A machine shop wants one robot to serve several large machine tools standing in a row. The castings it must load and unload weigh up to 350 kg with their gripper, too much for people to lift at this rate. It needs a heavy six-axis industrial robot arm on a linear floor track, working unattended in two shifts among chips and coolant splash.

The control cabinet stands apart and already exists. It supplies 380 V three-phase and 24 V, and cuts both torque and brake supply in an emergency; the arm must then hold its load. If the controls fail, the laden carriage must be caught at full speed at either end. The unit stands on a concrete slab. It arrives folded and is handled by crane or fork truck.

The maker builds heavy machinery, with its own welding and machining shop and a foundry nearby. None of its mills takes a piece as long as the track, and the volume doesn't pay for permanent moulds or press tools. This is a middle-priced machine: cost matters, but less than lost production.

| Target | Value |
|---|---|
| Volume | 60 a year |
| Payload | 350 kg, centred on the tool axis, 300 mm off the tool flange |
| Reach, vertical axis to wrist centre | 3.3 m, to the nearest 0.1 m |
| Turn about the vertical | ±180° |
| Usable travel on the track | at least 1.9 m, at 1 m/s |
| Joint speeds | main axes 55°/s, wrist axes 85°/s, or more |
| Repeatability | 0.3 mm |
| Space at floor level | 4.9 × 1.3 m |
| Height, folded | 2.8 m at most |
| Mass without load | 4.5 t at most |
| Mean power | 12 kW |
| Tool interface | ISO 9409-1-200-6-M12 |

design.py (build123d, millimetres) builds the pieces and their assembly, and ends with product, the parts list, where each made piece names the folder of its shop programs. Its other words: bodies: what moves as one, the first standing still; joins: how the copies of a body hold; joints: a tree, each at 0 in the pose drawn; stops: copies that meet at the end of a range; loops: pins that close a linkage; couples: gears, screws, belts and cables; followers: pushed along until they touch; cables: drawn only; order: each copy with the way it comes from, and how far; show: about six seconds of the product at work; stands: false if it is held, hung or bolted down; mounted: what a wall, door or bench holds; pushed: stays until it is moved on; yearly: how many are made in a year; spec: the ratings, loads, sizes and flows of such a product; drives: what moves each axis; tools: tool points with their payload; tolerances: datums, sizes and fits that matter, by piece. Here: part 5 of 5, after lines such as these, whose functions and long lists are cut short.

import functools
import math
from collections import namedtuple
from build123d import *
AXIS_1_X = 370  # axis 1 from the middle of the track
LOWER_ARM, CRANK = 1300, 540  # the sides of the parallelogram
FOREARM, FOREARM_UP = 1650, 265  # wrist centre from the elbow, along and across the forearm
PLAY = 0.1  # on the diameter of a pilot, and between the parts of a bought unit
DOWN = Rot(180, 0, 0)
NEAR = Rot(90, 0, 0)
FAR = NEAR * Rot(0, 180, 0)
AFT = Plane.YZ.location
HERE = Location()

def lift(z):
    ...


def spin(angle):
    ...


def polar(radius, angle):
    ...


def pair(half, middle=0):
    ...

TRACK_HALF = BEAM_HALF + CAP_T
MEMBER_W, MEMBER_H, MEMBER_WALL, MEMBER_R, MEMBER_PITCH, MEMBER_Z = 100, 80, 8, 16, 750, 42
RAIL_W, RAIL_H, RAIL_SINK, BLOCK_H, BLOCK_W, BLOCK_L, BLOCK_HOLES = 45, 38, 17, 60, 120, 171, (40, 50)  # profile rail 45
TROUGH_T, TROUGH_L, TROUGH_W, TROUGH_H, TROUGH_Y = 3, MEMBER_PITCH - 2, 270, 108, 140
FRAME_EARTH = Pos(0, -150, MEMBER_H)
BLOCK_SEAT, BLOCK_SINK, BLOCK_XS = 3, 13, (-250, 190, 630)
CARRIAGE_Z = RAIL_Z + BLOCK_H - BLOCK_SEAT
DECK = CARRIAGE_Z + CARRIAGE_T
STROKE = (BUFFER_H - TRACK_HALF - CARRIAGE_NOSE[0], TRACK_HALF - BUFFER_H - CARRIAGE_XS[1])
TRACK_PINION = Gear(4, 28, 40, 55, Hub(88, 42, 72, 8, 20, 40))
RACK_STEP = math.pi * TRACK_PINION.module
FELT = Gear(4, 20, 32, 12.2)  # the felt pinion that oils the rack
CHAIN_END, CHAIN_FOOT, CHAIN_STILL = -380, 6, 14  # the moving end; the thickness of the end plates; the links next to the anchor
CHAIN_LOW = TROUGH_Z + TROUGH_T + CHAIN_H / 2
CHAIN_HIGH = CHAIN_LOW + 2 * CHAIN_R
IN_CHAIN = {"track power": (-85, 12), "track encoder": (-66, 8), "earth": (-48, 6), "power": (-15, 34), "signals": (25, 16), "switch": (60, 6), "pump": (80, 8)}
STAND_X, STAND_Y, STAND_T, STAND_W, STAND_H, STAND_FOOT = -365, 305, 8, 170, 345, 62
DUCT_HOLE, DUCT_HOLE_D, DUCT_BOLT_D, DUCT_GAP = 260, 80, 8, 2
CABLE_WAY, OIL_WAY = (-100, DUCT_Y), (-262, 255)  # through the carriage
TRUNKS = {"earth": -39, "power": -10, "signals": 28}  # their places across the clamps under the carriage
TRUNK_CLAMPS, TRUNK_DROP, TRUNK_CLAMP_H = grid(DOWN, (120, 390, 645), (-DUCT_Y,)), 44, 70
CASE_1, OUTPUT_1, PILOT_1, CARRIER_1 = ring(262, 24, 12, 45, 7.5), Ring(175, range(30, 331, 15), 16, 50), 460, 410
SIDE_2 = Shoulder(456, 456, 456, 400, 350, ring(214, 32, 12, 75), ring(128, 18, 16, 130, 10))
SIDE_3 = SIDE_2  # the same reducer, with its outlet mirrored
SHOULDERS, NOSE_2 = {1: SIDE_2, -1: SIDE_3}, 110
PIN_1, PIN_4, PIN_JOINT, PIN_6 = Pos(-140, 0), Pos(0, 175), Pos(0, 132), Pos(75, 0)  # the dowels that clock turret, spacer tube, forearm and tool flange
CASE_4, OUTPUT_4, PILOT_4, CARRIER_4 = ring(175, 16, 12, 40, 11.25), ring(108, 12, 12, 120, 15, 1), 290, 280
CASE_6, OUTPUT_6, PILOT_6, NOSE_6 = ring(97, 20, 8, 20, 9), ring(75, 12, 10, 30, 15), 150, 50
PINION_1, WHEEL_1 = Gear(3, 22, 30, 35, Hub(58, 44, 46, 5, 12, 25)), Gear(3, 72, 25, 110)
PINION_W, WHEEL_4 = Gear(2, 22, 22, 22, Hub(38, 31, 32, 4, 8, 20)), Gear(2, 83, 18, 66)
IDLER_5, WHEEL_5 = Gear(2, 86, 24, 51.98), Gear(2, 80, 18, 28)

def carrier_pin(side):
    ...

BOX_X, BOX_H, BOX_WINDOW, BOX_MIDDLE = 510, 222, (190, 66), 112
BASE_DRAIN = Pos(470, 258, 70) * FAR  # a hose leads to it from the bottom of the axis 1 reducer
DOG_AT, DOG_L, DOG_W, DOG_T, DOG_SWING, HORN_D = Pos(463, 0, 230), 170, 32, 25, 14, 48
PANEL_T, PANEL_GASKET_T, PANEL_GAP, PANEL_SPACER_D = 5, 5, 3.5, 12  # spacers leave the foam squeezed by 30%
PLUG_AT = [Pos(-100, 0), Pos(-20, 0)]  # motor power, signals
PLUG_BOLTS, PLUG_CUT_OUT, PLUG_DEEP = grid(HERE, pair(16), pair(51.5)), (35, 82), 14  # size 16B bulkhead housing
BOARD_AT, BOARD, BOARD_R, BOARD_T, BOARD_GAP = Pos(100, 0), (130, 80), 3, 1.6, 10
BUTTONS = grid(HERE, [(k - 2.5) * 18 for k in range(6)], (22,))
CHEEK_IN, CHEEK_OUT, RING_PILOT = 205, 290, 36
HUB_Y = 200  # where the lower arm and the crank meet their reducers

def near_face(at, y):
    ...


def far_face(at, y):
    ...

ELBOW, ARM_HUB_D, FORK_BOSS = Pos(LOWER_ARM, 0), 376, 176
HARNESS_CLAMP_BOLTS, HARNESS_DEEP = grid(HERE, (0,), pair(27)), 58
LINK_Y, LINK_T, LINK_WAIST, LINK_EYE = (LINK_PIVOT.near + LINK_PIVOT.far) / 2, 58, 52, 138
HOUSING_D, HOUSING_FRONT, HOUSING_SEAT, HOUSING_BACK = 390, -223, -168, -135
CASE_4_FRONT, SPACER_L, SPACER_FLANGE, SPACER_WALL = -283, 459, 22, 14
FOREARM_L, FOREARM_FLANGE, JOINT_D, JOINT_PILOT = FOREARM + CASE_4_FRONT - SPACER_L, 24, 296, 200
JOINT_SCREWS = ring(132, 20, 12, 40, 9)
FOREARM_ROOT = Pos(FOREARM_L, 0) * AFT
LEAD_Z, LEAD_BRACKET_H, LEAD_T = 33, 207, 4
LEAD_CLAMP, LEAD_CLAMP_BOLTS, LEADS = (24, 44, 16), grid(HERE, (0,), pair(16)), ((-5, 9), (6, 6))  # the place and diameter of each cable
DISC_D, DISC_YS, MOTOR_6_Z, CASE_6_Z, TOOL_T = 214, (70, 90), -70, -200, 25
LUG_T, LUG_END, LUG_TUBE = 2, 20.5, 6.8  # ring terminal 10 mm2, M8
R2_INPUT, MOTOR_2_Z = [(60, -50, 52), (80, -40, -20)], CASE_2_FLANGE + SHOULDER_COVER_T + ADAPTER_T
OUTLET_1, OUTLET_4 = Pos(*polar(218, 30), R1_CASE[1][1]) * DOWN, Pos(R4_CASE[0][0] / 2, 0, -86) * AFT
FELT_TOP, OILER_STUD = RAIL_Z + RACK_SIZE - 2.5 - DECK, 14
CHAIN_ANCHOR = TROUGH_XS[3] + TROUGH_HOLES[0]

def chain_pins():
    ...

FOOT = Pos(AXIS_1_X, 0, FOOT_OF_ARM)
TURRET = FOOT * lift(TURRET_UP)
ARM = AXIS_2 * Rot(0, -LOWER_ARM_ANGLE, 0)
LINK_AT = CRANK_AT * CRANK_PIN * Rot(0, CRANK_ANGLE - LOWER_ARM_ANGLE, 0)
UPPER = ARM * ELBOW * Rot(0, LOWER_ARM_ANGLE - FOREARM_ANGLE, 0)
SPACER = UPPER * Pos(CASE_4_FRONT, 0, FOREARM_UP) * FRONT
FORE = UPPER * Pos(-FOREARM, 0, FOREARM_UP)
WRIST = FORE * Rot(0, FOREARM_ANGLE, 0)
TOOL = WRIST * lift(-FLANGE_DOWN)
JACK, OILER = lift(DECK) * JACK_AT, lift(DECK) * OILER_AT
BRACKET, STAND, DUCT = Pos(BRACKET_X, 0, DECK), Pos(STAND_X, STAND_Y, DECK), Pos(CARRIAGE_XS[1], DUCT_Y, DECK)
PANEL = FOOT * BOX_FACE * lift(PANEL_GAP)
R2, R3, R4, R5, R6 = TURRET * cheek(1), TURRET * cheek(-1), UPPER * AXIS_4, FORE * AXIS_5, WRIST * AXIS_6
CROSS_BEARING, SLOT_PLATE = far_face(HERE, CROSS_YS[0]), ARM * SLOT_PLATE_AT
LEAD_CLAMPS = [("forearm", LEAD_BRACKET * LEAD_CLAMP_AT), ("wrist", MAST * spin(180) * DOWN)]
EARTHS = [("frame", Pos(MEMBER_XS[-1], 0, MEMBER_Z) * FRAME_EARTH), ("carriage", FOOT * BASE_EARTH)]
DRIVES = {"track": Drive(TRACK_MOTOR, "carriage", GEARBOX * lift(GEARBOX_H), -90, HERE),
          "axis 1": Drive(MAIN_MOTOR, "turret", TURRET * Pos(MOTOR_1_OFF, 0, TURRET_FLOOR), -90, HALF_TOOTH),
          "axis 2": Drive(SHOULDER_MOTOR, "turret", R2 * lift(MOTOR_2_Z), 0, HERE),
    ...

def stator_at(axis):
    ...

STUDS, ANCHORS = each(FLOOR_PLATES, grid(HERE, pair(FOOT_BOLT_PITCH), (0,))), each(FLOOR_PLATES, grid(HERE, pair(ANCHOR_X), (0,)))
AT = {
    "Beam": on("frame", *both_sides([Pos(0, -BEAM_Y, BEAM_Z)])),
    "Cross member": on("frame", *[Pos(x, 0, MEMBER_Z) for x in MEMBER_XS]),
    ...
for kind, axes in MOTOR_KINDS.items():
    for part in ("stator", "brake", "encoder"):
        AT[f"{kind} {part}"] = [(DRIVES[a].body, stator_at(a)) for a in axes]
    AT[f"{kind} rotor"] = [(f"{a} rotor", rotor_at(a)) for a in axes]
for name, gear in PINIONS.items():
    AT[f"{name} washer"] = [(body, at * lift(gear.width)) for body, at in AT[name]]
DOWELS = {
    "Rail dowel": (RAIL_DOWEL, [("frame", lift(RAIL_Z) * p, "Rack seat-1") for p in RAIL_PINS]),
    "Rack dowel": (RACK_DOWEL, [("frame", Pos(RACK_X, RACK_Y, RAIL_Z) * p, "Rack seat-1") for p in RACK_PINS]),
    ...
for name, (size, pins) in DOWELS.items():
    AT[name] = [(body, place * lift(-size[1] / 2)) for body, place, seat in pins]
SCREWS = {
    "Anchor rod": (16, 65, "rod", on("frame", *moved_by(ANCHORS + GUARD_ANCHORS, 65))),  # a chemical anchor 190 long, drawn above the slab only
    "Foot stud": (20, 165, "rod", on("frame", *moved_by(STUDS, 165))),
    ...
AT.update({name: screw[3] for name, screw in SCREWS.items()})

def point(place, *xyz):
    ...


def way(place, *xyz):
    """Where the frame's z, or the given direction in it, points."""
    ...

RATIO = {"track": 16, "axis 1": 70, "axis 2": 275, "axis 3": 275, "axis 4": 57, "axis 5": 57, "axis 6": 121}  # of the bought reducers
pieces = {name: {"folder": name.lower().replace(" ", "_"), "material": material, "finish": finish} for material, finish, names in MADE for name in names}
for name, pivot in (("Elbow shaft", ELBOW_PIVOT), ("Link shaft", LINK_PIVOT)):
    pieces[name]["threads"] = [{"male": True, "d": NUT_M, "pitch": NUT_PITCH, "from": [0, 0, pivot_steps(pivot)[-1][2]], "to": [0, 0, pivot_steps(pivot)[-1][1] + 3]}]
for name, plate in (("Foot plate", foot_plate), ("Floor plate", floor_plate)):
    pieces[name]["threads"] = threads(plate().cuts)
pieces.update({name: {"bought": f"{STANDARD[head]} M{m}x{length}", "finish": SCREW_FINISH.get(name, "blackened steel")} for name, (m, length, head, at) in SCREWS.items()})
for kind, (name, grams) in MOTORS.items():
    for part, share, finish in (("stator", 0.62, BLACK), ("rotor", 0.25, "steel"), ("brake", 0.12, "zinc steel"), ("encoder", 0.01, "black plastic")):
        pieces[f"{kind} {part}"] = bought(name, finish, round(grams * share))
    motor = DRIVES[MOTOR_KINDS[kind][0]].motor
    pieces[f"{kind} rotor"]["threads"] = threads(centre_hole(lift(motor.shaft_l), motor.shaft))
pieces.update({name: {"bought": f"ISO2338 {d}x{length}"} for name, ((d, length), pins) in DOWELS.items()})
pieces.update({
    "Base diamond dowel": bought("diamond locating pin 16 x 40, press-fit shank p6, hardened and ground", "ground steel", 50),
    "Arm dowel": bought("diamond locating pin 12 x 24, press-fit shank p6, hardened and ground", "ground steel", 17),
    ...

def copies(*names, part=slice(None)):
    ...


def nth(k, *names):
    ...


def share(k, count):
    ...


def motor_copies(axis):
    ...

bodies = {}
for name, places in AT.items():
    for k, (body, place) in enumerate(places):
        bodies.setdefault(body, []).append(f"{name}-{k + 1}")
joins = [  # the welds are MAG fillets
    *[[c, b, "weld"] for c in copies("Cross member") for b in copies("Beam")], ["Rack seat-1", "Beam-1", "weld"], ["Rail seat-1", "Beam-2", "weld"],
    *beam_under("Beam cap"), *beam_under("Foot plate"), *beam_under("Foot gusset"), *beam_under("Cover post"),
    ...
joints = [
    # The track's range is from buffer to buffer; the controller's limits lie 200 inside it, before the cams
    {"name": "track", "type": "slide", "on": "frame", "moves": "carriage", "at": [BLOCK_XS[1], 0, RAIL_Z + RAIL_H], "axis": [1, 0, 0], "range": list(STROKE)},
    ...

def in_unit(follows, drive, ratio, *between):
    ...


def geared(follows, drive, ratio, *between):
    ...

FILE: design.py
couples = [
    geared("track pinion", "track", -360 / (TRACK_PINION.teeth * RACK_STEP), "Track pinion-1", "Rack-1"),
    geared("felt pinion", "track", -360 / (FELT.teeth * RACK_STEP), "Felt pinion-1", "Rack-1"),
    in_unit("track rotor", "track pinion", RATIO["track"], "Gearbox input-1", "Gearbox shaft-1"),
    in_unit("axis 1 gear", "axis 1", -RATIO["axis 1"], "Axis 1 reducer input-1", "Axis 1 reducer carrier-1"),
    geared("axis 1 rotor", "axis 1 gear", -WHEEL_1.teeth / PINION_1.teeth, "Axis 1 pinion-1", "Axis 1 centre gear-1"),
    in_unit("axis 2 rotor", "axis 2", -RATIO["axis 2"], "Axis 2 reducer input-1", "Axis 2 reducer carrier-1"),
    in_unit("axis 3 rotor", "crank", RATIO["axis 3"], "Axis 3 reducer input-1", "Axis 3 reducer carrier-1"),
    in_unit("axis 4 gear", "axis 4", RATIO["axis 4"], "Axis 4 reducer input-1", "Axis 4 reducer case-1"),
    geared("axis 4 rotor", "axis 4 gear", -WHEEL_4.teeth / PINION_W.teeth, "Wrist pinion-1", "Axis 4 centre gear-1"),
    in_unit("axis 5 gear", "axis 5", RATIO["axis 5"], "Axis 5 reducer input-1", "Axis 5 reducer carrier-1"),
    geared("axis 5 idler", "axis 5 gear", -WHEEL_5.teeth / IDLER_5.teeth, "Axis 5 idler-1", "Axis 5 input gear-1"),
    geared("axis 5 rotor", "axis 5 idler", IDLER_5.teeth / PINION_W.teeth, "Wrist pinion-2", "Axis 5 idler-1"),
    in_unit("axis 6 rotor", "axis 6", RATIO["axis 6"], "Axis 6 reducer input-1", "Axis 6 reducer carrier-1"),
]

# Rated and peak: the motor's torque through the gearing, at 80% (the track 90%), or the reducer's own rating, whichever is less.
# The amplifiers of axes 2 and 3 limit their peaks further, to what the linkage is built for.
# The worst held load lies over the reducer's rating on axis 5, which shortens its life there, but within its peak and the motor's lasting torque.
# The wrist holds the load with its centre 300 off the flange: 2030 N m on axes 4 and 5, and 9.1 kN m on axis 4's main bearing.
drives = [{"joint": axis, "by": motor_copies(axis)[:2], "rated": rated, "peak": peak, "speed": speed, "brake": True} for axis, rated, peak, speed in (
    ("track", 4900, 12300, 1000), ("axis 1", 8800, 21800, 78), ("axis 2", 12500, 22500, 65), ("axis 3", 12500, 17500, 65),
    ("axis 4", 2460, 6370, 97), ("axis 5", 1600, 4000, 100), ("axis 6", 1000, 2500, 160))]
drives[3]["with"] = "axis 2"


def put(names, frame=HERE, travel=100):
    """From the way that the frame's z points."""
    return [{"put": names, "from": way(frame), "travel": travel}]


def along(frame, travel):
    return [travel * v for v in way(frame)]


def along_own_axis(name, travel, part=slice(None), turn=HERE):
    """A step for each direction that these copies stand in."""
    steps = {}
    for copy, (body, place) in zip(copies(name, part=part), AT[name][part]):
        steps.setdefault(tuple(way(place * turn)), []).append(copy)
    return [{"put": names, "from": list(direction), "travel": travel} for direction, names in steps.items()]


def screwed(name, part=slice(None)):
    return along_own_axis(name, SCREWS[name][1] + 2, part)


def one_by_one(names, frame=HERE, travel=100):
    return [step for name in names for step in put([name], frame, travel)]


def group(name, *steps):
    return [{"group": name, "steps": [s for part in steps for s in part]}]


def reducer(name):
    return nth(1, f"{name} reducer case", f"{name} reducer carrier", f"{name} reducer input")


def motor_steps(axis, pinion=None):
    """A motor goes in with its pinion on."""
    d, k = DRIVES[axis], list(DRIVES).index(axis)
    fixing = screwed("Motor screw", share(k, 4)) if k < 4 else screwed("Wrist motor screw", share(k - 4, 4))
    if not pinion:
        return put(motor_copies(axis), d.seat, 100) + fixing
    name, copy = pinion.split("-")
    locking = put([f"{name} washer-{copy}"], d.seat * DOWN, 10) + screwed(f"{name} screw, thread lock", share(int(copy) - 1, 1))
    path = [along(d.seat, 100), [0, 400, 0]] if axis == "axis 4" else [along(d.seat, 700)]
    return group(f"{axis} motor", put(motor_copies(axis)), put([pinion], d.seat * DOWN, 80), locking) + [{"put": [f"@{axis} motor"], "path": path}] + fixing


def rail_screw_steps():
    """The blocks are pushed along to reach the screws under them."""
    hidden = [c for c, (body, p) in zip(copies("Rail screw"), AT["Rail screw"]) if min(abs(p.position.X - x) for x in BLOCK_XS) < BLOCK_L / 2 + 15]
    return [*put([c for c in copies("Rail screw") if c not in hidden], travel=40),
            {**put(hidden, travel=40)[0], "aside": {c: [220, 0, 0] for c in copies("Guide block")}}]


def eye_steps(k, spacer):
    """The near bearing, the spacer, the far bearing, the seals and the grease plug of pivot k."""
    near, far = (nth(n, "Pivot bearing cup", "Pivot bearing cone") for n in (2 * k - 1, 2 * k))
    return [*put(near, NEAR, 40), *put([spacer], FAR, 180), *put(far, FAR, 40), *put(nth(2 * k - 1, "Pivot seal"), NEAR, 40), *put(nth(2 * k, "Pivot seal"), FAR, 40),
            *screwed("Small grease plug", share(4 + k, 1))]


def pinned(name, part):
    return along_own_axis(name, DOWELS[name][0][1], part)


def base_pins(k):
    """A joint's round and diamond dowel are pressed in on the bench, so that no bearing takes the force."""
    return pinned("Base dowel", share(k, 1)) + pinned("Base diamond dowel", share(k, 1))


def outlet(axis):
    return screwed("Small grease plug", share(axis - 2, 1))


def pivot_assembly(k, shaft, fixing):
    return put([shaft], NEAR, 380) + screwed("Pivot screw, thread lock", fixing) + put(nth(k, "Pivot sleeve"), FAR, 80) + put(nth(k, "Lock nut"), FAR, 20)


def plugs(axis):
    return screwed("Grease plug", share(axis - 1, 2))


def shoulder_steps(n, frame):
    return [*group(f"axis {n} reducer", put(reducer(f"Axis {n}")), pinned("Arm dowel", share(n - 2, 1)), outlet(n)), *put([f"@axis {n} reducer"], frame, 130),
            *screwed("Shoulder fixing screw", share(n - 2, 4)), *screwed(f"Axis {n} carrier screw"), *put([f"Axis {n} cover-1"], frame, 30), *screwed(f"Axis {n} case screw"),
            *put(nth(n - 1, "Motor adapter"), frame, 30), *screwed("Adapter screw", share(n - 2, 12)), *plugs(n), *motor_steps(f"axis {n}")]


def anchored(part):
    return screwed("Anchor rod", part) + put(copies("Anchor washer", part=part), travel=70) + put(copies("Anchor nut", part=part), travel=70)


order = [
    *put(copies("Floor plate")), *anchored(slice(len(ANCHORS))), *screwed("Foot stud"),
    *group("frame", put(["Beam-1"]), put(copies("Cross member"), FAR), put(["Beam-2"], FAR), put(copies("Rail seat", "Rack seat")), along_own_axis("Beam cap", 30),
           along_own_axis("Foot plate", 30, turn=NEAR), put(copies("Foot gusset")), put(copies("Cover post"), travel=200)),
    *put(["@frame"], travel=200),
    *put(copies("Foot nut"), travel=110), *screwed("Levelling bolt"),
    *pinned("Rail dowel", slice(None)), *pinned("Rack dowel", slice(None)), *put(copies("Rack"), travel=50), *screwed("Rack screw"), *put(copies("Limit cam"), NEAR, 20),
    {"put": copies("Cam screw"), "path": [[0, -60, 0], [0, 0, 300]]},
    *put(copies("Chain trough", "Trough extension"), travel=300), *screwed("Trough screw"),
    *put(["Profile rail-1", *copies("Guide block", part=share(0, 3))], AFT, 3900), *put(["Profile rail-2", *copies("Guide block", part=share(1, 3))], AFT, 3900), *rail_screw_steps(),
    *group("carriage", put(["Carriage plate-1"]), base_pins(0), put(["Limit switch-1"], DOWN, 20), screwed("Switch screw"), put(copies("Duct arm"), DOWN, 20), screwed("Duct arm screw"),
           put(["Cable duct-1"]), screwed("Duct screw, thread lock"), put(nth(1, "Duct grommet", "Large cable bush", "Small cable bush"), travel=30),
           put(copies("Trunk clamp"), DOWN, 20), screwed("Trunk clamp screw, thread lock")),
    {"put": ["@carriage"], "path": [[0, 0, BLOCK_SEAT + 2], [2600, 0, 0]]}, *screwed("Block screw"),
    *along_own_axis("Buffer striker", 30), *screwed("Striker screw, thread lock"),
    *along_own_axis("End stop", 30, slice(0, None, 2), DOWN), *along_own_axis("End stop", 30, slice(1, None, 2)), *screwed("End stop screw"),
    *[{"put": [c], "path": [along(place, 130), [0, 0, 300]]} for c, (body, place) in zip(copies("End buffer"), AT["End buffer"])],
    *put(copies("Side cover"), travel=300), *screwed("Cover screw"),
    *group("track drive", put(["Drive plate-1"]), put(copies("Gearbox housing", "Gearbox shaft", "Gearbox input"), travel=130), screwed("Gearbox screw"), put(["Track pinion-1"], DOWN, 90),
           put(["Track pinion washer-1"], DOWN, 10), screwed("Track pinion screw, thread lock")),
    *put(["@track drive"], travel=150), *put(["Jack block-1"], travel=20), *screwed("Jack block screw"), *put(["Jack nut-1"], FAR, 10), *screwed("Jack screw"),
    *put(copies("Drive plate washer"), travel=10), *screwed("Drive plate screw"), *motor_steps("track"),
    *group("oiler", put(["Oiler plate-1"]), put(copies("Oiler axle", "Felt pinion"), DOWN, 20)), *put(["@oiler"], travel=110), *screwed("Oiler screw"),
    *group("riser", put(["Riser foot-1"]), one_by_one(copies("Riser wall")), put(copies("Riser rib"), travel=140), put(["Riser top-1"]), base_pins(1)),
    *put(["@riser"]),
    *[{"put": [c], "path": [[0, 0, 58], [math.copysign(100, place.position.X - AXIS_1_X), 0, 0], [0, 0, 300]]} for c, (body, place) in zip(copies("Riser screw"), AT["Riser screw"])],
    *group("chain bracket", put(["Bracket foot-1"]), put(copies("Bracket post")), put(["Bracket head-1"])), *put(["@chain bracket"]), *screwed("Bracket screw"),
    *put(["Pump stand-1"]), *screwed("Stand screw, thread lock", share(0, 2)), *put(["Lubricant pump-1"], FAR, 30), *screwed("Stand screw, thread lock", share(1, 2)),
    {"put": copies("Cable chain fixed run", "Cable chain moving run"), "path": [[0, 0, 8], [-3200, 0, 0]]}, *screwed("Chain anchor screw"), *screwed("Chain screw"),
    *put(["Loop guard side-2"], NEAR), *screwed("Guard screw, thread lock", share(0, 4)), *put(["Loop guard side-1"], FAR), *screwed("Guard screw, thread lock", share(1, 4)),
    *put(["Loop guard roof-1"]), *screwed("Guard screw, thread lock", share(2, 4)), *anchored(slice(len(ANCHORS), None)),
    *put(["Base-1"]), *screwed("Base screw"), *plugs(7), *put(["Stop dog-1"], travel=30), *put(["Stop dog screw-1"], travel=60),
    *put(copies("Eye bolt"), travel=35), *put(copies("Earth lug"), travel=10), *screwed("Earth screw"),
    *group("connector panel", put(["Connector panel-1"]), put(copies("Connector"), PANEL, 20), screwed("Connector screw"), put(copies("Board spacer"), PANEL * DOWN, 20),
           put(["Brake board-1"], PANEL * DOWN, 20), screwed("Board screw"), put(["Encoder battery-1"], PANEL * DOWN, 20), screwed("Battery screw"), put(["Button membrane-1"], PANEL, 10)),
    *put(["Panel gasket-1"], PANEL, 20), *put(copies("Panel spacer"), PANEL, 20), *put(["@connector panel"], PANEL, 60), *screwed("Panel screw"),
    *group("axis 1 reducer", put(reducer("Axis 1")), pinned("Base diamond dowel", share(2, 1))),
    *put(["@axis 1 reducer"], travel=160), *screwed("Axis 1 case screw"), *put(["Axis 1 centre gear-1"], travel=50), *screwed("Axis 1 gear screw"),
    *put(["Turret-1"], travel=50), *screwed("Axis 1 carrier screw"), *plugs(1), *put(["Large cable bush-2"], travel=30), *motor_steps("axis 1", "Axis 1 pinion-1"),
    *along_own_axis("Fork pocket", 30), *screwed("Pocket screw, thread lock"), *along_own_axis("Stop damper", 22, slice(0, -1)),
    *group("harness clamp", put(["Slot plate-1"]), put(["Harness clamp-1"], FAR, 10), screwed("Slot plate screw, thread lock", share(0, 2))),
    *group("shoulder", put(["Lower arm-1"]), along_own_axis("Stop damper", 22, slice(-1, None)), put(copies("Cross bearing inner ring", "Cross bearing outer ring"), NEAR, 70),
           put(["Cross bearing circlip-1"], NEAR, 20), put(["Crank journal-1"], NEAR, 80), [{"put": ["Journal circlip-1"], "path": [[0, 60, 0], along(ARM * Rot(0, 235, 0), 350)]}],
           [{"put": ["Crank-1"], "path": [[0, -200, 0]]}], screwed("Journal screw")),
    # The crane holds lower arm and crank between the cheeks until the first reducer is screwed on.
    *put(["@shoulder"], travel=700), *shoulder_steps(2, R2), *shoulder_steps(3, R3), *put(["Small cable bush-2"], FAR, 30),
    *put(["@harness clamp"], NEAR, 100), *screwed("Slot plate screw, thread lock", share(1, 2)),
    *group("axis 4 reducer", put(reducer("Axis 4")), pinned("Arm dowel", share(2, 1)), put(["Axis 4 centre gear-1"], R4, 40), screwed("Axis 4 gear screw"), outlet(4)),
    *group("elbow", put(["Elbow housing-1"]), eye_steps(1, "Elbow spacer-1"), put(["Tube seal-1"], R4 * DOWN, 70), put(["@axis 4 reducer"], R4 * DOWN, 80), screwed("Axis 4 carrier screw"),
           plugs(4), put(["Small cable bush-3"], R4, 30), motor_steps("axis 4", "Wrist pinion-1")),
    *put(["@elbow"], travel=400), *pivot_assembly(1, "Elbow shaft-1", slice(0, 8)),
    *group("link", put(["Link-1"]), eye_steps(2, "Link spacer-1"), eye_steps(3, "Link spacer-2")), *put(["@link"], AFT, 500),
    *pivot_assembly(2, "Link shaft-1", slice(8, 14)), *pivot_assembly(3, "Link shaft-2", slice(14, 20)),
    *group("spacer tube", put(["Spacer tube-1"]), pinned("Arm dowel", share(3, 1))), *put(["@spacer tube"], SPACER, 20), *screwed("Axis 4 case screw"),
    *group("lead bracket", put(["Lead bracket-1"]), along_own_axis("Lead clamp", 10, share(0, 1)), screwed("Lead clamp screw, thread lock", share(0, 2))),
    *group("lead mast", put(["Lead mast-1"]), along_own_axis("Lead clamp", 10, share(1, 1)), screwed("Lead clamp screw, thread lock", share(1, 2))),
    *group("tool flange", put(["Tool flange-1"]), pinned("Arm dowel", share(4, 1))),
    *group("wrist body", put(["Wrist body-1"]), put(reducer("Axis 6"), DOWN, 130), screwed("Axis 6 case screw"),
           put(["@tool flange"], DOWN, 20), screwed("Tool flange screw"), put(["Wrist cover-1"], NEAR, 20), screwed("Wrist cover screw"), plugs(6), outlet(6), motor_steps("axis 6"),
           put(["@lead mast"], NEAR, 100), screwed("Lead mast screw, thread lock")),
    *group("idler", put(["Axis 5 idler-1"]), put(copies("Idler bearing inner ring", "Idler bearing outer ring"), FAR, 30), put(["Idler circlip-1"], FAR, 10)),
    *group("wrist", put(["Forearm-1"]), plugs(5), put(["@lead bracket"], NEAR, 300), screwed("Lead bracket screw, thread lock"),
           put(reducer("Axis 5"), NEAR, 300), screwed("Axis 5 case screw"), outlet(5), put(["@wrist body"], NEAR, 300), screwed("Axis 5 carrier screw"),
           put(["Axis 5 input gear-1"], FAR, 40), put(["Idler pin-1"], FAR, 70), put(["@idler"], FAR, 40), put(copies("Input gear circlip", "Idler pin circlip"), FAR, 10),
           motor_steps("axis 5", "Wrist pinion-2"),
           put(["Gear cover gasket-1"], FAR, 20), put(["Gear cover-1"], FAR, 20), screwed("Gear cover screw")),
    *put(["@wrist"], SPACER, 20),
    *[{"put": [c], "path": [along(place, 60), along(place * spin(a) * AFT, 40), [0, math.copysign(400, place.position.Y), 0]]}
      for c, (body, place), a in zip(copies("Forearm screw"), AT["Forearm screw"], JOINT_SCREWS.angles)],
]


def cable(d, finish, stops, start, end):
    """Through (body, point), leaving along start and arriving along end."""
    spots = [Vector(*p) for body, p in stops]
    middle = [[round(v, 4) for v in ((b - a).normalized() + (c - b).normalized()).normalized()] for a, b, c in zip(spots, spots[1:], spots[2:])]
    return {"d": d, "finish": finish, "through": [[body, p, direction] for (body, p), direction in zip(stops, [start, *middle, end])]}


def via(body, frame, *points):
    return [(body, point(frame, *p)) for p in points]


def motor_socket(axis, encoder):
    """A point before the motor's power or encoder socket, the socket, and the way in."""
    m, at = DRIVES[axis].motor, stator_at(axis)
    out, z = (m.side * 0.55, -m.body - m.cap / 2) if encoder else (m.plug, -0.9 * m.body)
    return via(DRIVES[axis].body, at, (0, -out - 25, z), (0, -out, z)), way(at, 0, 1, 0)


def through_chain(name):
    pins, y = chain_pins(), TROUGH_Y + IN_CHAIN[name][0]
    return (via("frame", HERE, (TRACK_HALF, y, CHAIN_LOW), (CHAIN_ANCHOR, y, CHAIN_LOW))
            + via("carriage", HERE, *[(x, y, z) for x, z in pins[-CHAIN_STILL - 1::-2]], (CHAIN_END - 20, y, CHAIN_HIGH), (CHAIN_END + 5, y, CHAIN_HIGH)))


def chain_cable(name, finish, stops, end):
    return cable(IN_CHAIN[name][1], finish, through_chain(name) + stops, [-1, 0, 0], end)


def to_base(name):
    """From the chain down through the carriage, along its three clamps and up through the duct."""
    (x, y), start, v, z = CABLE_WAY, TROUGH_Y + IN_CHAIN[name][0], TRUNKS[name], CARRIAGE_Z - TRUNK_DROP
    near = y + 0.7 * v  # its place in the bush and the grommet
    clamped = [(at.position.X + dx, y + v, z) for at in TRUNK_CLAMPS for dx in (-30, 0, 30)]
    return [*via("carriage", HERE, (x - 185, start - 16, 646), (x - 85, (start + near) / 2 + 5, 585), (x - 22, near + 25, 475), (x - 6, near, DECK + 4), (x + 26, near, 290), (x + 105, y + v, z - 14), *clamped),
            *via("carriage", DUCT, (DUCT_HOLE - 200, v, z - DECK - 8), (DUCT_HOLE - 115, v, -108), (DUCT_HOLE - 36, 0.7 * v, -78), (DUCT_HOLE - 3, 0.7 * v, -2), (DUCT_HOLE - 2, 0.7 * v, 50))]


def trunk_cable(name, k):
    plug = PANEL * PLUG_AT[k] * lift(PANEL_T + 72)
    return chain_cable(name, "black rubber", [*to_base(name), *via("carriage", plug, (0, -100, 1), (0, -70, 0))], way(plug, 0, 1, 0))


def earth_wire(k, *stops):
    body, lug = EARTHS[k]
    return cable(6, "#8fb52a plastic", [*stops, *via(body, lug, (LUG_END + 25, 0, LUG_TUBE / 2 + 2), (LUG_END, 0, LUG_TUBE / 2))], [-1, 0, 0], [-1, 0, 0])


def pump_outlet(k):
    return via("carriage", STAND, (82, 12 + 11 * k, STAND_H - 25), (112, 12 + 10 * k, STAND_H - 60))


def rack_oil_line():
    """Over the deck to the felt pinion's axle."""
    stops = via("carriage", HERE, (-215, 330, DECK + 120), (-195, 230, DECK + 16), (-190, 110, DECK + 6), (-185, -60, DECK + 6)) + via("carriage", OILER, (-45, 50, 35), (-10, 10, 50), (0, 0, OILER_STUD))
    return cable(4, "white plastic", pump_outlet(6) + stops, [1, 0, 0], [0, 0, -1])


def oil_line(k):
    """From its outlet on the pump to the nipple in the end of a guide block."""
    (x, y, z), (u, v) = AT["Guide block"][k][1].position, polar(10, 60 * k)
    way_in, side, low = 1 if k % 3 else -1, math.copysign(1, y), CARRIAGE_Z - 10
    end = x - way_in * BLOCK_L / 2
    stops = pump_outlet(k) + via("carriage", STAND, (110 + u, v - 25, 140))
    stops += via("carriage", Pos(*OIL_WAY), (u, v, DECK + 10), (u, v, CARRIAGE_Z + 8), (u + 22, v, low - 3), (80, v - 25, low))
    stops += via("carriage", HERE, *[(-175 + 5 * k, -150, low + 3)] * (side < 0), *[(end - 110, side * 262 + v, low)] * (way_in > 0), (end - way_in * 40, y - side * 35, low), (end, y, low))
    return cable(4, "white plastic", stops, [1, 0, 0], [way_in, 0, 0])


def track_motor_cable(encoder):
    name, (socket, into) = ("track power", "track encoder")[encoder], motor_socket("track", encoder)
    y = TROUGH_Y + IN_CHAIN[name][0]
    rise = [(-315, y - 10, 720), (-420, -20, 830), (-560, -115, 858), (-558, -185, 849)] if not encoder else [(-305, y - 10, 730), (-400, 0, 880), (-505, -140, 910)]
    return chain_cable(name, "green rubber" if encoder else "orange rubber", via("carriage", HERE, *rise) + socket, into)


PLUG_BACK, BOARD_BACK = PANEL_T - PLUG_DEEP, -BOARD_GAP - BOARD_T


def wrist_lead(encoder):
    """Through its two clamps. The bow between them stands clear of all that the wrist sweeps, and is long enough for its whole range."""
    v, (first, second) = LEADS[encoder][0], LEAD_CLAMPS
    z, middle = -v, LEAD_CLAMP[2] / 2
    return [*via("forearm", FORE, (640, 20, 25 + z), (470, 30, LEAD_Z + z), (402, -2, LEAD_Z + z)), *via(*first, *[(x, v, middle) for x in (-28, 0, 24)]),
            *via("forearm", FORE, (377, -162, 30 + z), (318, -238, 24 + z), (215, -262, 16 + z)), *via("wrist", WRIST, (122, -208, 14 + z), (91, -115, z)),
            *via(*second, *[(x, v, middle) for x in (24, 0, -20)]), *via("wrist", WRIST, *([(88, 12, 10), (95, 38, 60), (122, 28, 112)] if encoder else [(108, 12, 16), (152, 16, 42), (154, 3, 76)]))]


def arm_cable(n, encoder):
    """From the connector panel up through axis 1 to the motor of axis n."""
    axis, k = f"axis {n}", 2 * n - 2 + encoder
    u, v = polar(14 if encoder else 29, 60 * n + 30 * encoder)  # its place in the bundle
    a, b = polar(12, 60 * (k - 6))  # and in the upper harness
    socket, into = motor_socket(axis, encoder)
    y = PLUG_AT[encoder].position.X
    stops = via("carriage", FOOT, (BOX_X + PANEL_GAP + PLUG_BACK, y, BOX_MIDDLE + 12 * n - 42), (345, y / 2 + v, 68 + u / 2), (215, v, 18 + u / 2),
                (u + 80, v, u / 2 - 8), (u + 14, v, 24 + u / 3), (u, v, 80), (u, v, 170))
    stops += via("turret", TURRET, (u, v, 15), (u, v, 55))
    if n == 1:
        stops += via("turret", TURRET, *([(-70, 30, 160), (-150, 30, 300), (-60, 20, 345)] if encoder else [(-70, 25, 140), (-160, 15, 205), (-145, 5, 268)]))
    elif n < 4:
        s, e, end = 5 - 2 * n, 22 * encoder, CHEEK_OUT + MOTOR_2_Z + 0.9 * DRIVES[axis].motor.body
        stops += via("turret", TURRET, (-10, s * 110, 140 + e), (70, s * 150, 262 + e), (95 - e, s * 215, 316), (90 - e, s * 280, 322), (10 - e, s * 390, 340), (-250, s * (end - 46 + 3 * e), 350 + 3 * e),
                     *[(-372, s * (end - 8), 388)] * (not encoder))
    else:
        stops += via("turret", TURRET, (-90 + a, -30 + b, 200), (-250 + a, -30 + b, 380), (-365 + a, -25 + b, 510))
        # The harness crosses axes 2 and 3 on their lines, so that it bends there and is not drawn out.
        stops += via("lower arm", ARM, (15, -25 + b, -10 + a), (180, -40 + b, 60 + a))
        stops += via("lower arm", SLOT_PLATE, *[(x, a, -HARNESS_DEEP - b) for x in (-40, 0, 40)])
        stops += via("lower arm", ARM, (640, -30 + b, 82 + a), (840, 5 + b, 66 + a), (928 - b, 88, 60 + a), (930 - b, 128, 60 + a),
                     (1030, 205 - b, 40 + a), (LOWER_ARM - 30, 215 - b, a))
        if n == 4:
            stops += via("upper arm", UPPER, (40 + 15 * encoder, 240, 80), (10 + 50 * encoder, 290 - 25 * encoder, 215))
        else:
            stops += via("upper arm", UPPER, (100, 200 - b, 70 + a), (190, 110, 235 + a), (110, b, FOREARM_UP + a), (HOUSING_BACK + 20, b, FOREARM_UP + a), (CASE_4_FRONT - 10, b, FOREARM_UP + a))
            stops += via("forearm", FORE, (1150, 3 * b, 3 * a - 40), (FOREARM_L + 60, b, a))
            if n == 5:
                stops += via("forearm", FORE, (600, b, a))
            else:
                stops += wrist_lead(encoder)
    d = 6 if encoder else 15 if n < 4 else 9
    return cable(d, "black rubber", stops + socket, [-1, 0, 0], into)


def brake_cable(n):
    """From its plug on the brake board to the connector, where it enters the sleeve of its motor's cable."""
    x, sleeve = (BOARD_AT * BUTTONS[n - 1]).position.X, arm_cable(n, 0)["through"][0]
    stops = via("carriage", PANEL, (x, -20, BOARD_BACK - 11), (x - 30, -22, -62 - 5 * n), (-55, 12 * n - 42, -62 - 5 * n))
    return cable(4, "black rubber", [*stops, sleeve[:2]], way(PANEL * DOWN), way(PANEL))

# Supply rails, all from the cabinet, which holds the servo amplifiers, the contactors and the two-channel stop circuit:
#   380 V three-phase from each amplifier: axis 1, 26 A (peak 65 A); axes 2 and 3, 31 A (peak 76 A); axes 4 to 6, 9 A (peak 27 A); track, 9 A (peak 23 A).
#     The arm's run in the power trunk to Connector-1 (90 C cores: 10 mm2 for axes 1 to 3, 36 A bundled; 1.5 mm2 for the wrist, 11 A),
#     and on in one cable a motor (6 and 1.5 mm2); the track motor has its own orange cable.
#   24 V, 6 A for the brakes, in the power trunk to the brake board, which switches it to the pair in each motor's cable (1 A, wrist 0.75 A).
#     The commands are that rail again, through each amplifier's brake relay and the signal trunk, so the board's switches open when it is cut,
#     and each coil's current dies against a 25 V clamp. The track's amplifier feeds its own brake.
#     The stop circuit takes away torque and this rail. Only a key switch at the cabinet, which keeps the torque off, feeds the release buttons.
#   5 V, 0.2 A for each encoder, with its data pair, in the signal trunk to Connector-2; the 3.6 V battery keeps their turn counts.
#   24 V, 1 A for the lubricant pump and the overtravel switch, each in a lead of its own.
#   Earth: a core in each motor's cable, and a 10 mm2 wire each to the arm's base and to the track's frame.
cables = [
    trunk_cable("power", 0), trunk_cable("signals", 1), track_motor_cable(0), track_motor_cable(1),
    *[arm_cable(n, encoder) for n in range(1, 7) for encoder in (0, 1)],
    chain_cable("pump", "black rubber", via("carriage", STAND, (110, -60, STAND_H - 30), (150, 10, STAND_H + 10), (92, 45, STAND_H + 20)), [-1, 0, 0]),
    chain_cable("switch", "black rubber", via("carriage", HERE, (-295, 212, 590), (*OIL_WAY, DECK + 60), (*OIL_WAY, DECK - 30), (-190, 270, 282), (80, 294, 280), (160, 297, 280)), [1, 0, 0]),
    cable(7, "black rubber", via("carriage", PANEL, (-100, -36, PLUG_BACK), (-60, -44, -55), (22, -40, -57), (52, -33, BOARD_BACK - 13)), way(PANEL * DOWN), way(PANEL)),
    cable(6, "black rubber", via("carriage", PANEL, (-20, 36, PLUG_BACK), (20, 34, -55), (125, 18, -55), (158, 10, BOARD_BACK - 7)), way(PANEL * DOWN), way(PANEL)),
    *[brake_cable(n) for n in range(1, 7)],
    cable(4, "red rubber", via("carriage", PANEL, (-160, 20, -32), (-120, 34, -60), (-50, 36, -50), (-28, 36, PLUG_BACK)), way(PANEL * DOWN), way(PANEL)),
    earth_wire(0, ("frame", [TRACK_HALF, FRAME_EARTH.position.Y, MEMBER_Z + MEMBER_H + 6])),
    earth_wire(1, *through_chain("earth"), *to_base("earth"), *via("carriage", FOOT, (BOX_X + 140, -110, -20), (BOX_X + 140, 40, 60), (BOX_X + 70, 170, 190))),
    *[oil_line(k) for k in range(6)], rack_oil_line(),
    cable(8, "white plastic", [*via("carriage", TURRET * OUTLET_1, (0, 0, 0), (14, -4, 32)), *via("carriage", FOOT, (280, 140, 48), (400, 170, 68)), *via("carriage", FOOT * BASE_DRAIN, (8, 0, -52), (0, 0, -22))],
          [0, 0, -1], [0, 1, 0]),
]

def clocked(face, seat, pilot, wall, *pins):
    """Dowel holes are jig-bored from the joint's face (a point at that radius) and its pilot (whose wall is at that z)."""
    return {"datums": [point(face, 0, seat, 0), point(face, pilot / 2, 0, wall)],
            "features": [{"at": point(pin, 0, 0, -6), "size": "H7", "position": 0.06} for pin in pins]}


ARM_HUB_FACE, CRANK_HUB_FACE = far_face(HERE, HUB_Y), near_face(HERE, -HUB_Y)
tolerances = {"Turret": clocked(DOWN, 120, CARRIER_1, 2, PIN_1 * DOWN),
              "Lower arm": clocked(ARM_HUB_FACE, 90, NOSE_2, -4, ARM_HUB_FACE * carrier_pin(SIDE_2)),
              "Crank": clocked(CRANK_HUB_FACE, 92, NOSE_2, -4, CRANK_HUB_FACE * carrier_pin(SIDE_3)),
              "Spacer tube": clocked(DOWN, 155, PILOT_4, -4, PIN_4 * DOWN, lift(SPACER_L) * PIN_JOINT),
              "Forearm": clocked(FOREARM_ROOT, 112, JOINT_PILOT - PLAY, 3, FOREARM_ROOT * PIN_JOINT),
              "Tool flange": clocked(lift(TOOL_T), 45, NOSE_6, -4, lift(TOOL_T) * PIN_6)}

product = {
    "name": "Heavy six-axis industrial robot arm on a linear floor track",
    "yearly": 60,
    "pieces": pieces,
    "bodies": bodies,
    "joins": joins,
    "joints": joints,
    "stops": [*[{"joint": "track", "at": end, "between": nth(k + 1, "Buffer striker", "End buffer")} for k, end in enumerate(STROKE)],
              *[{"joint": "stop dog", "at": end, "between": ["Stop dog-1", "Base-1"]} for end in pair(DOG_SWING)]],
    "followers": [{"joint": "stop dog", "between": ["Stop dog-1", "Turret-1"], "pushed": True}],
    "loops": [{"between": ["link", "upper arm"], "at": point(LINK_AT * ELBOW, 0, LINK_Y, 0), "axis": [0, 1, 0]}],
    "couples": couples,
    "drives": drives,
    "tools": [{"on": "Tool flange-1", "at": point(TOOL), "payload_kg": 350}],
    "cables": cables,
    "order": order,
    "show": [
        {"move": {"axis 2": 60, "axis 3": -55, "axis 5": 5, "track": -370}, "seconds": 1.2},
        {"move": {"axis 1": 80, "axis 2": 100, "axis 3": -45, "axis 5": 55, "axis 6": 90}, "seconds": 1.3},
        {"move": {"axis 2": 65, "axis 3": -70, "axis 4": 90, "axis 5": 70}, "seconds": 1},
        {"move": {"track": 930, "axis 1": -70, "axis 4": 0, "axis 5": -5, "axis 6": -90}, "seconds": 2},
        {"move": {"axis 2": 95, "axis 3": -50, "axis 5": 45}, "seconds": 0.8},
        {"move": {"track": 0, "axis 1": 0, "axis 2": 0, "axis 3": 0, "axis 5": 0, "axis 6": 0}, "seconds": 1.7}],
    "tolerances": tolerances,
    "stands": False,
    "mounted": copies("Floor plate", "Anchor rod"),
    "spec": {"grams": 4000000, "volts": 380, "watts": 12000},
}
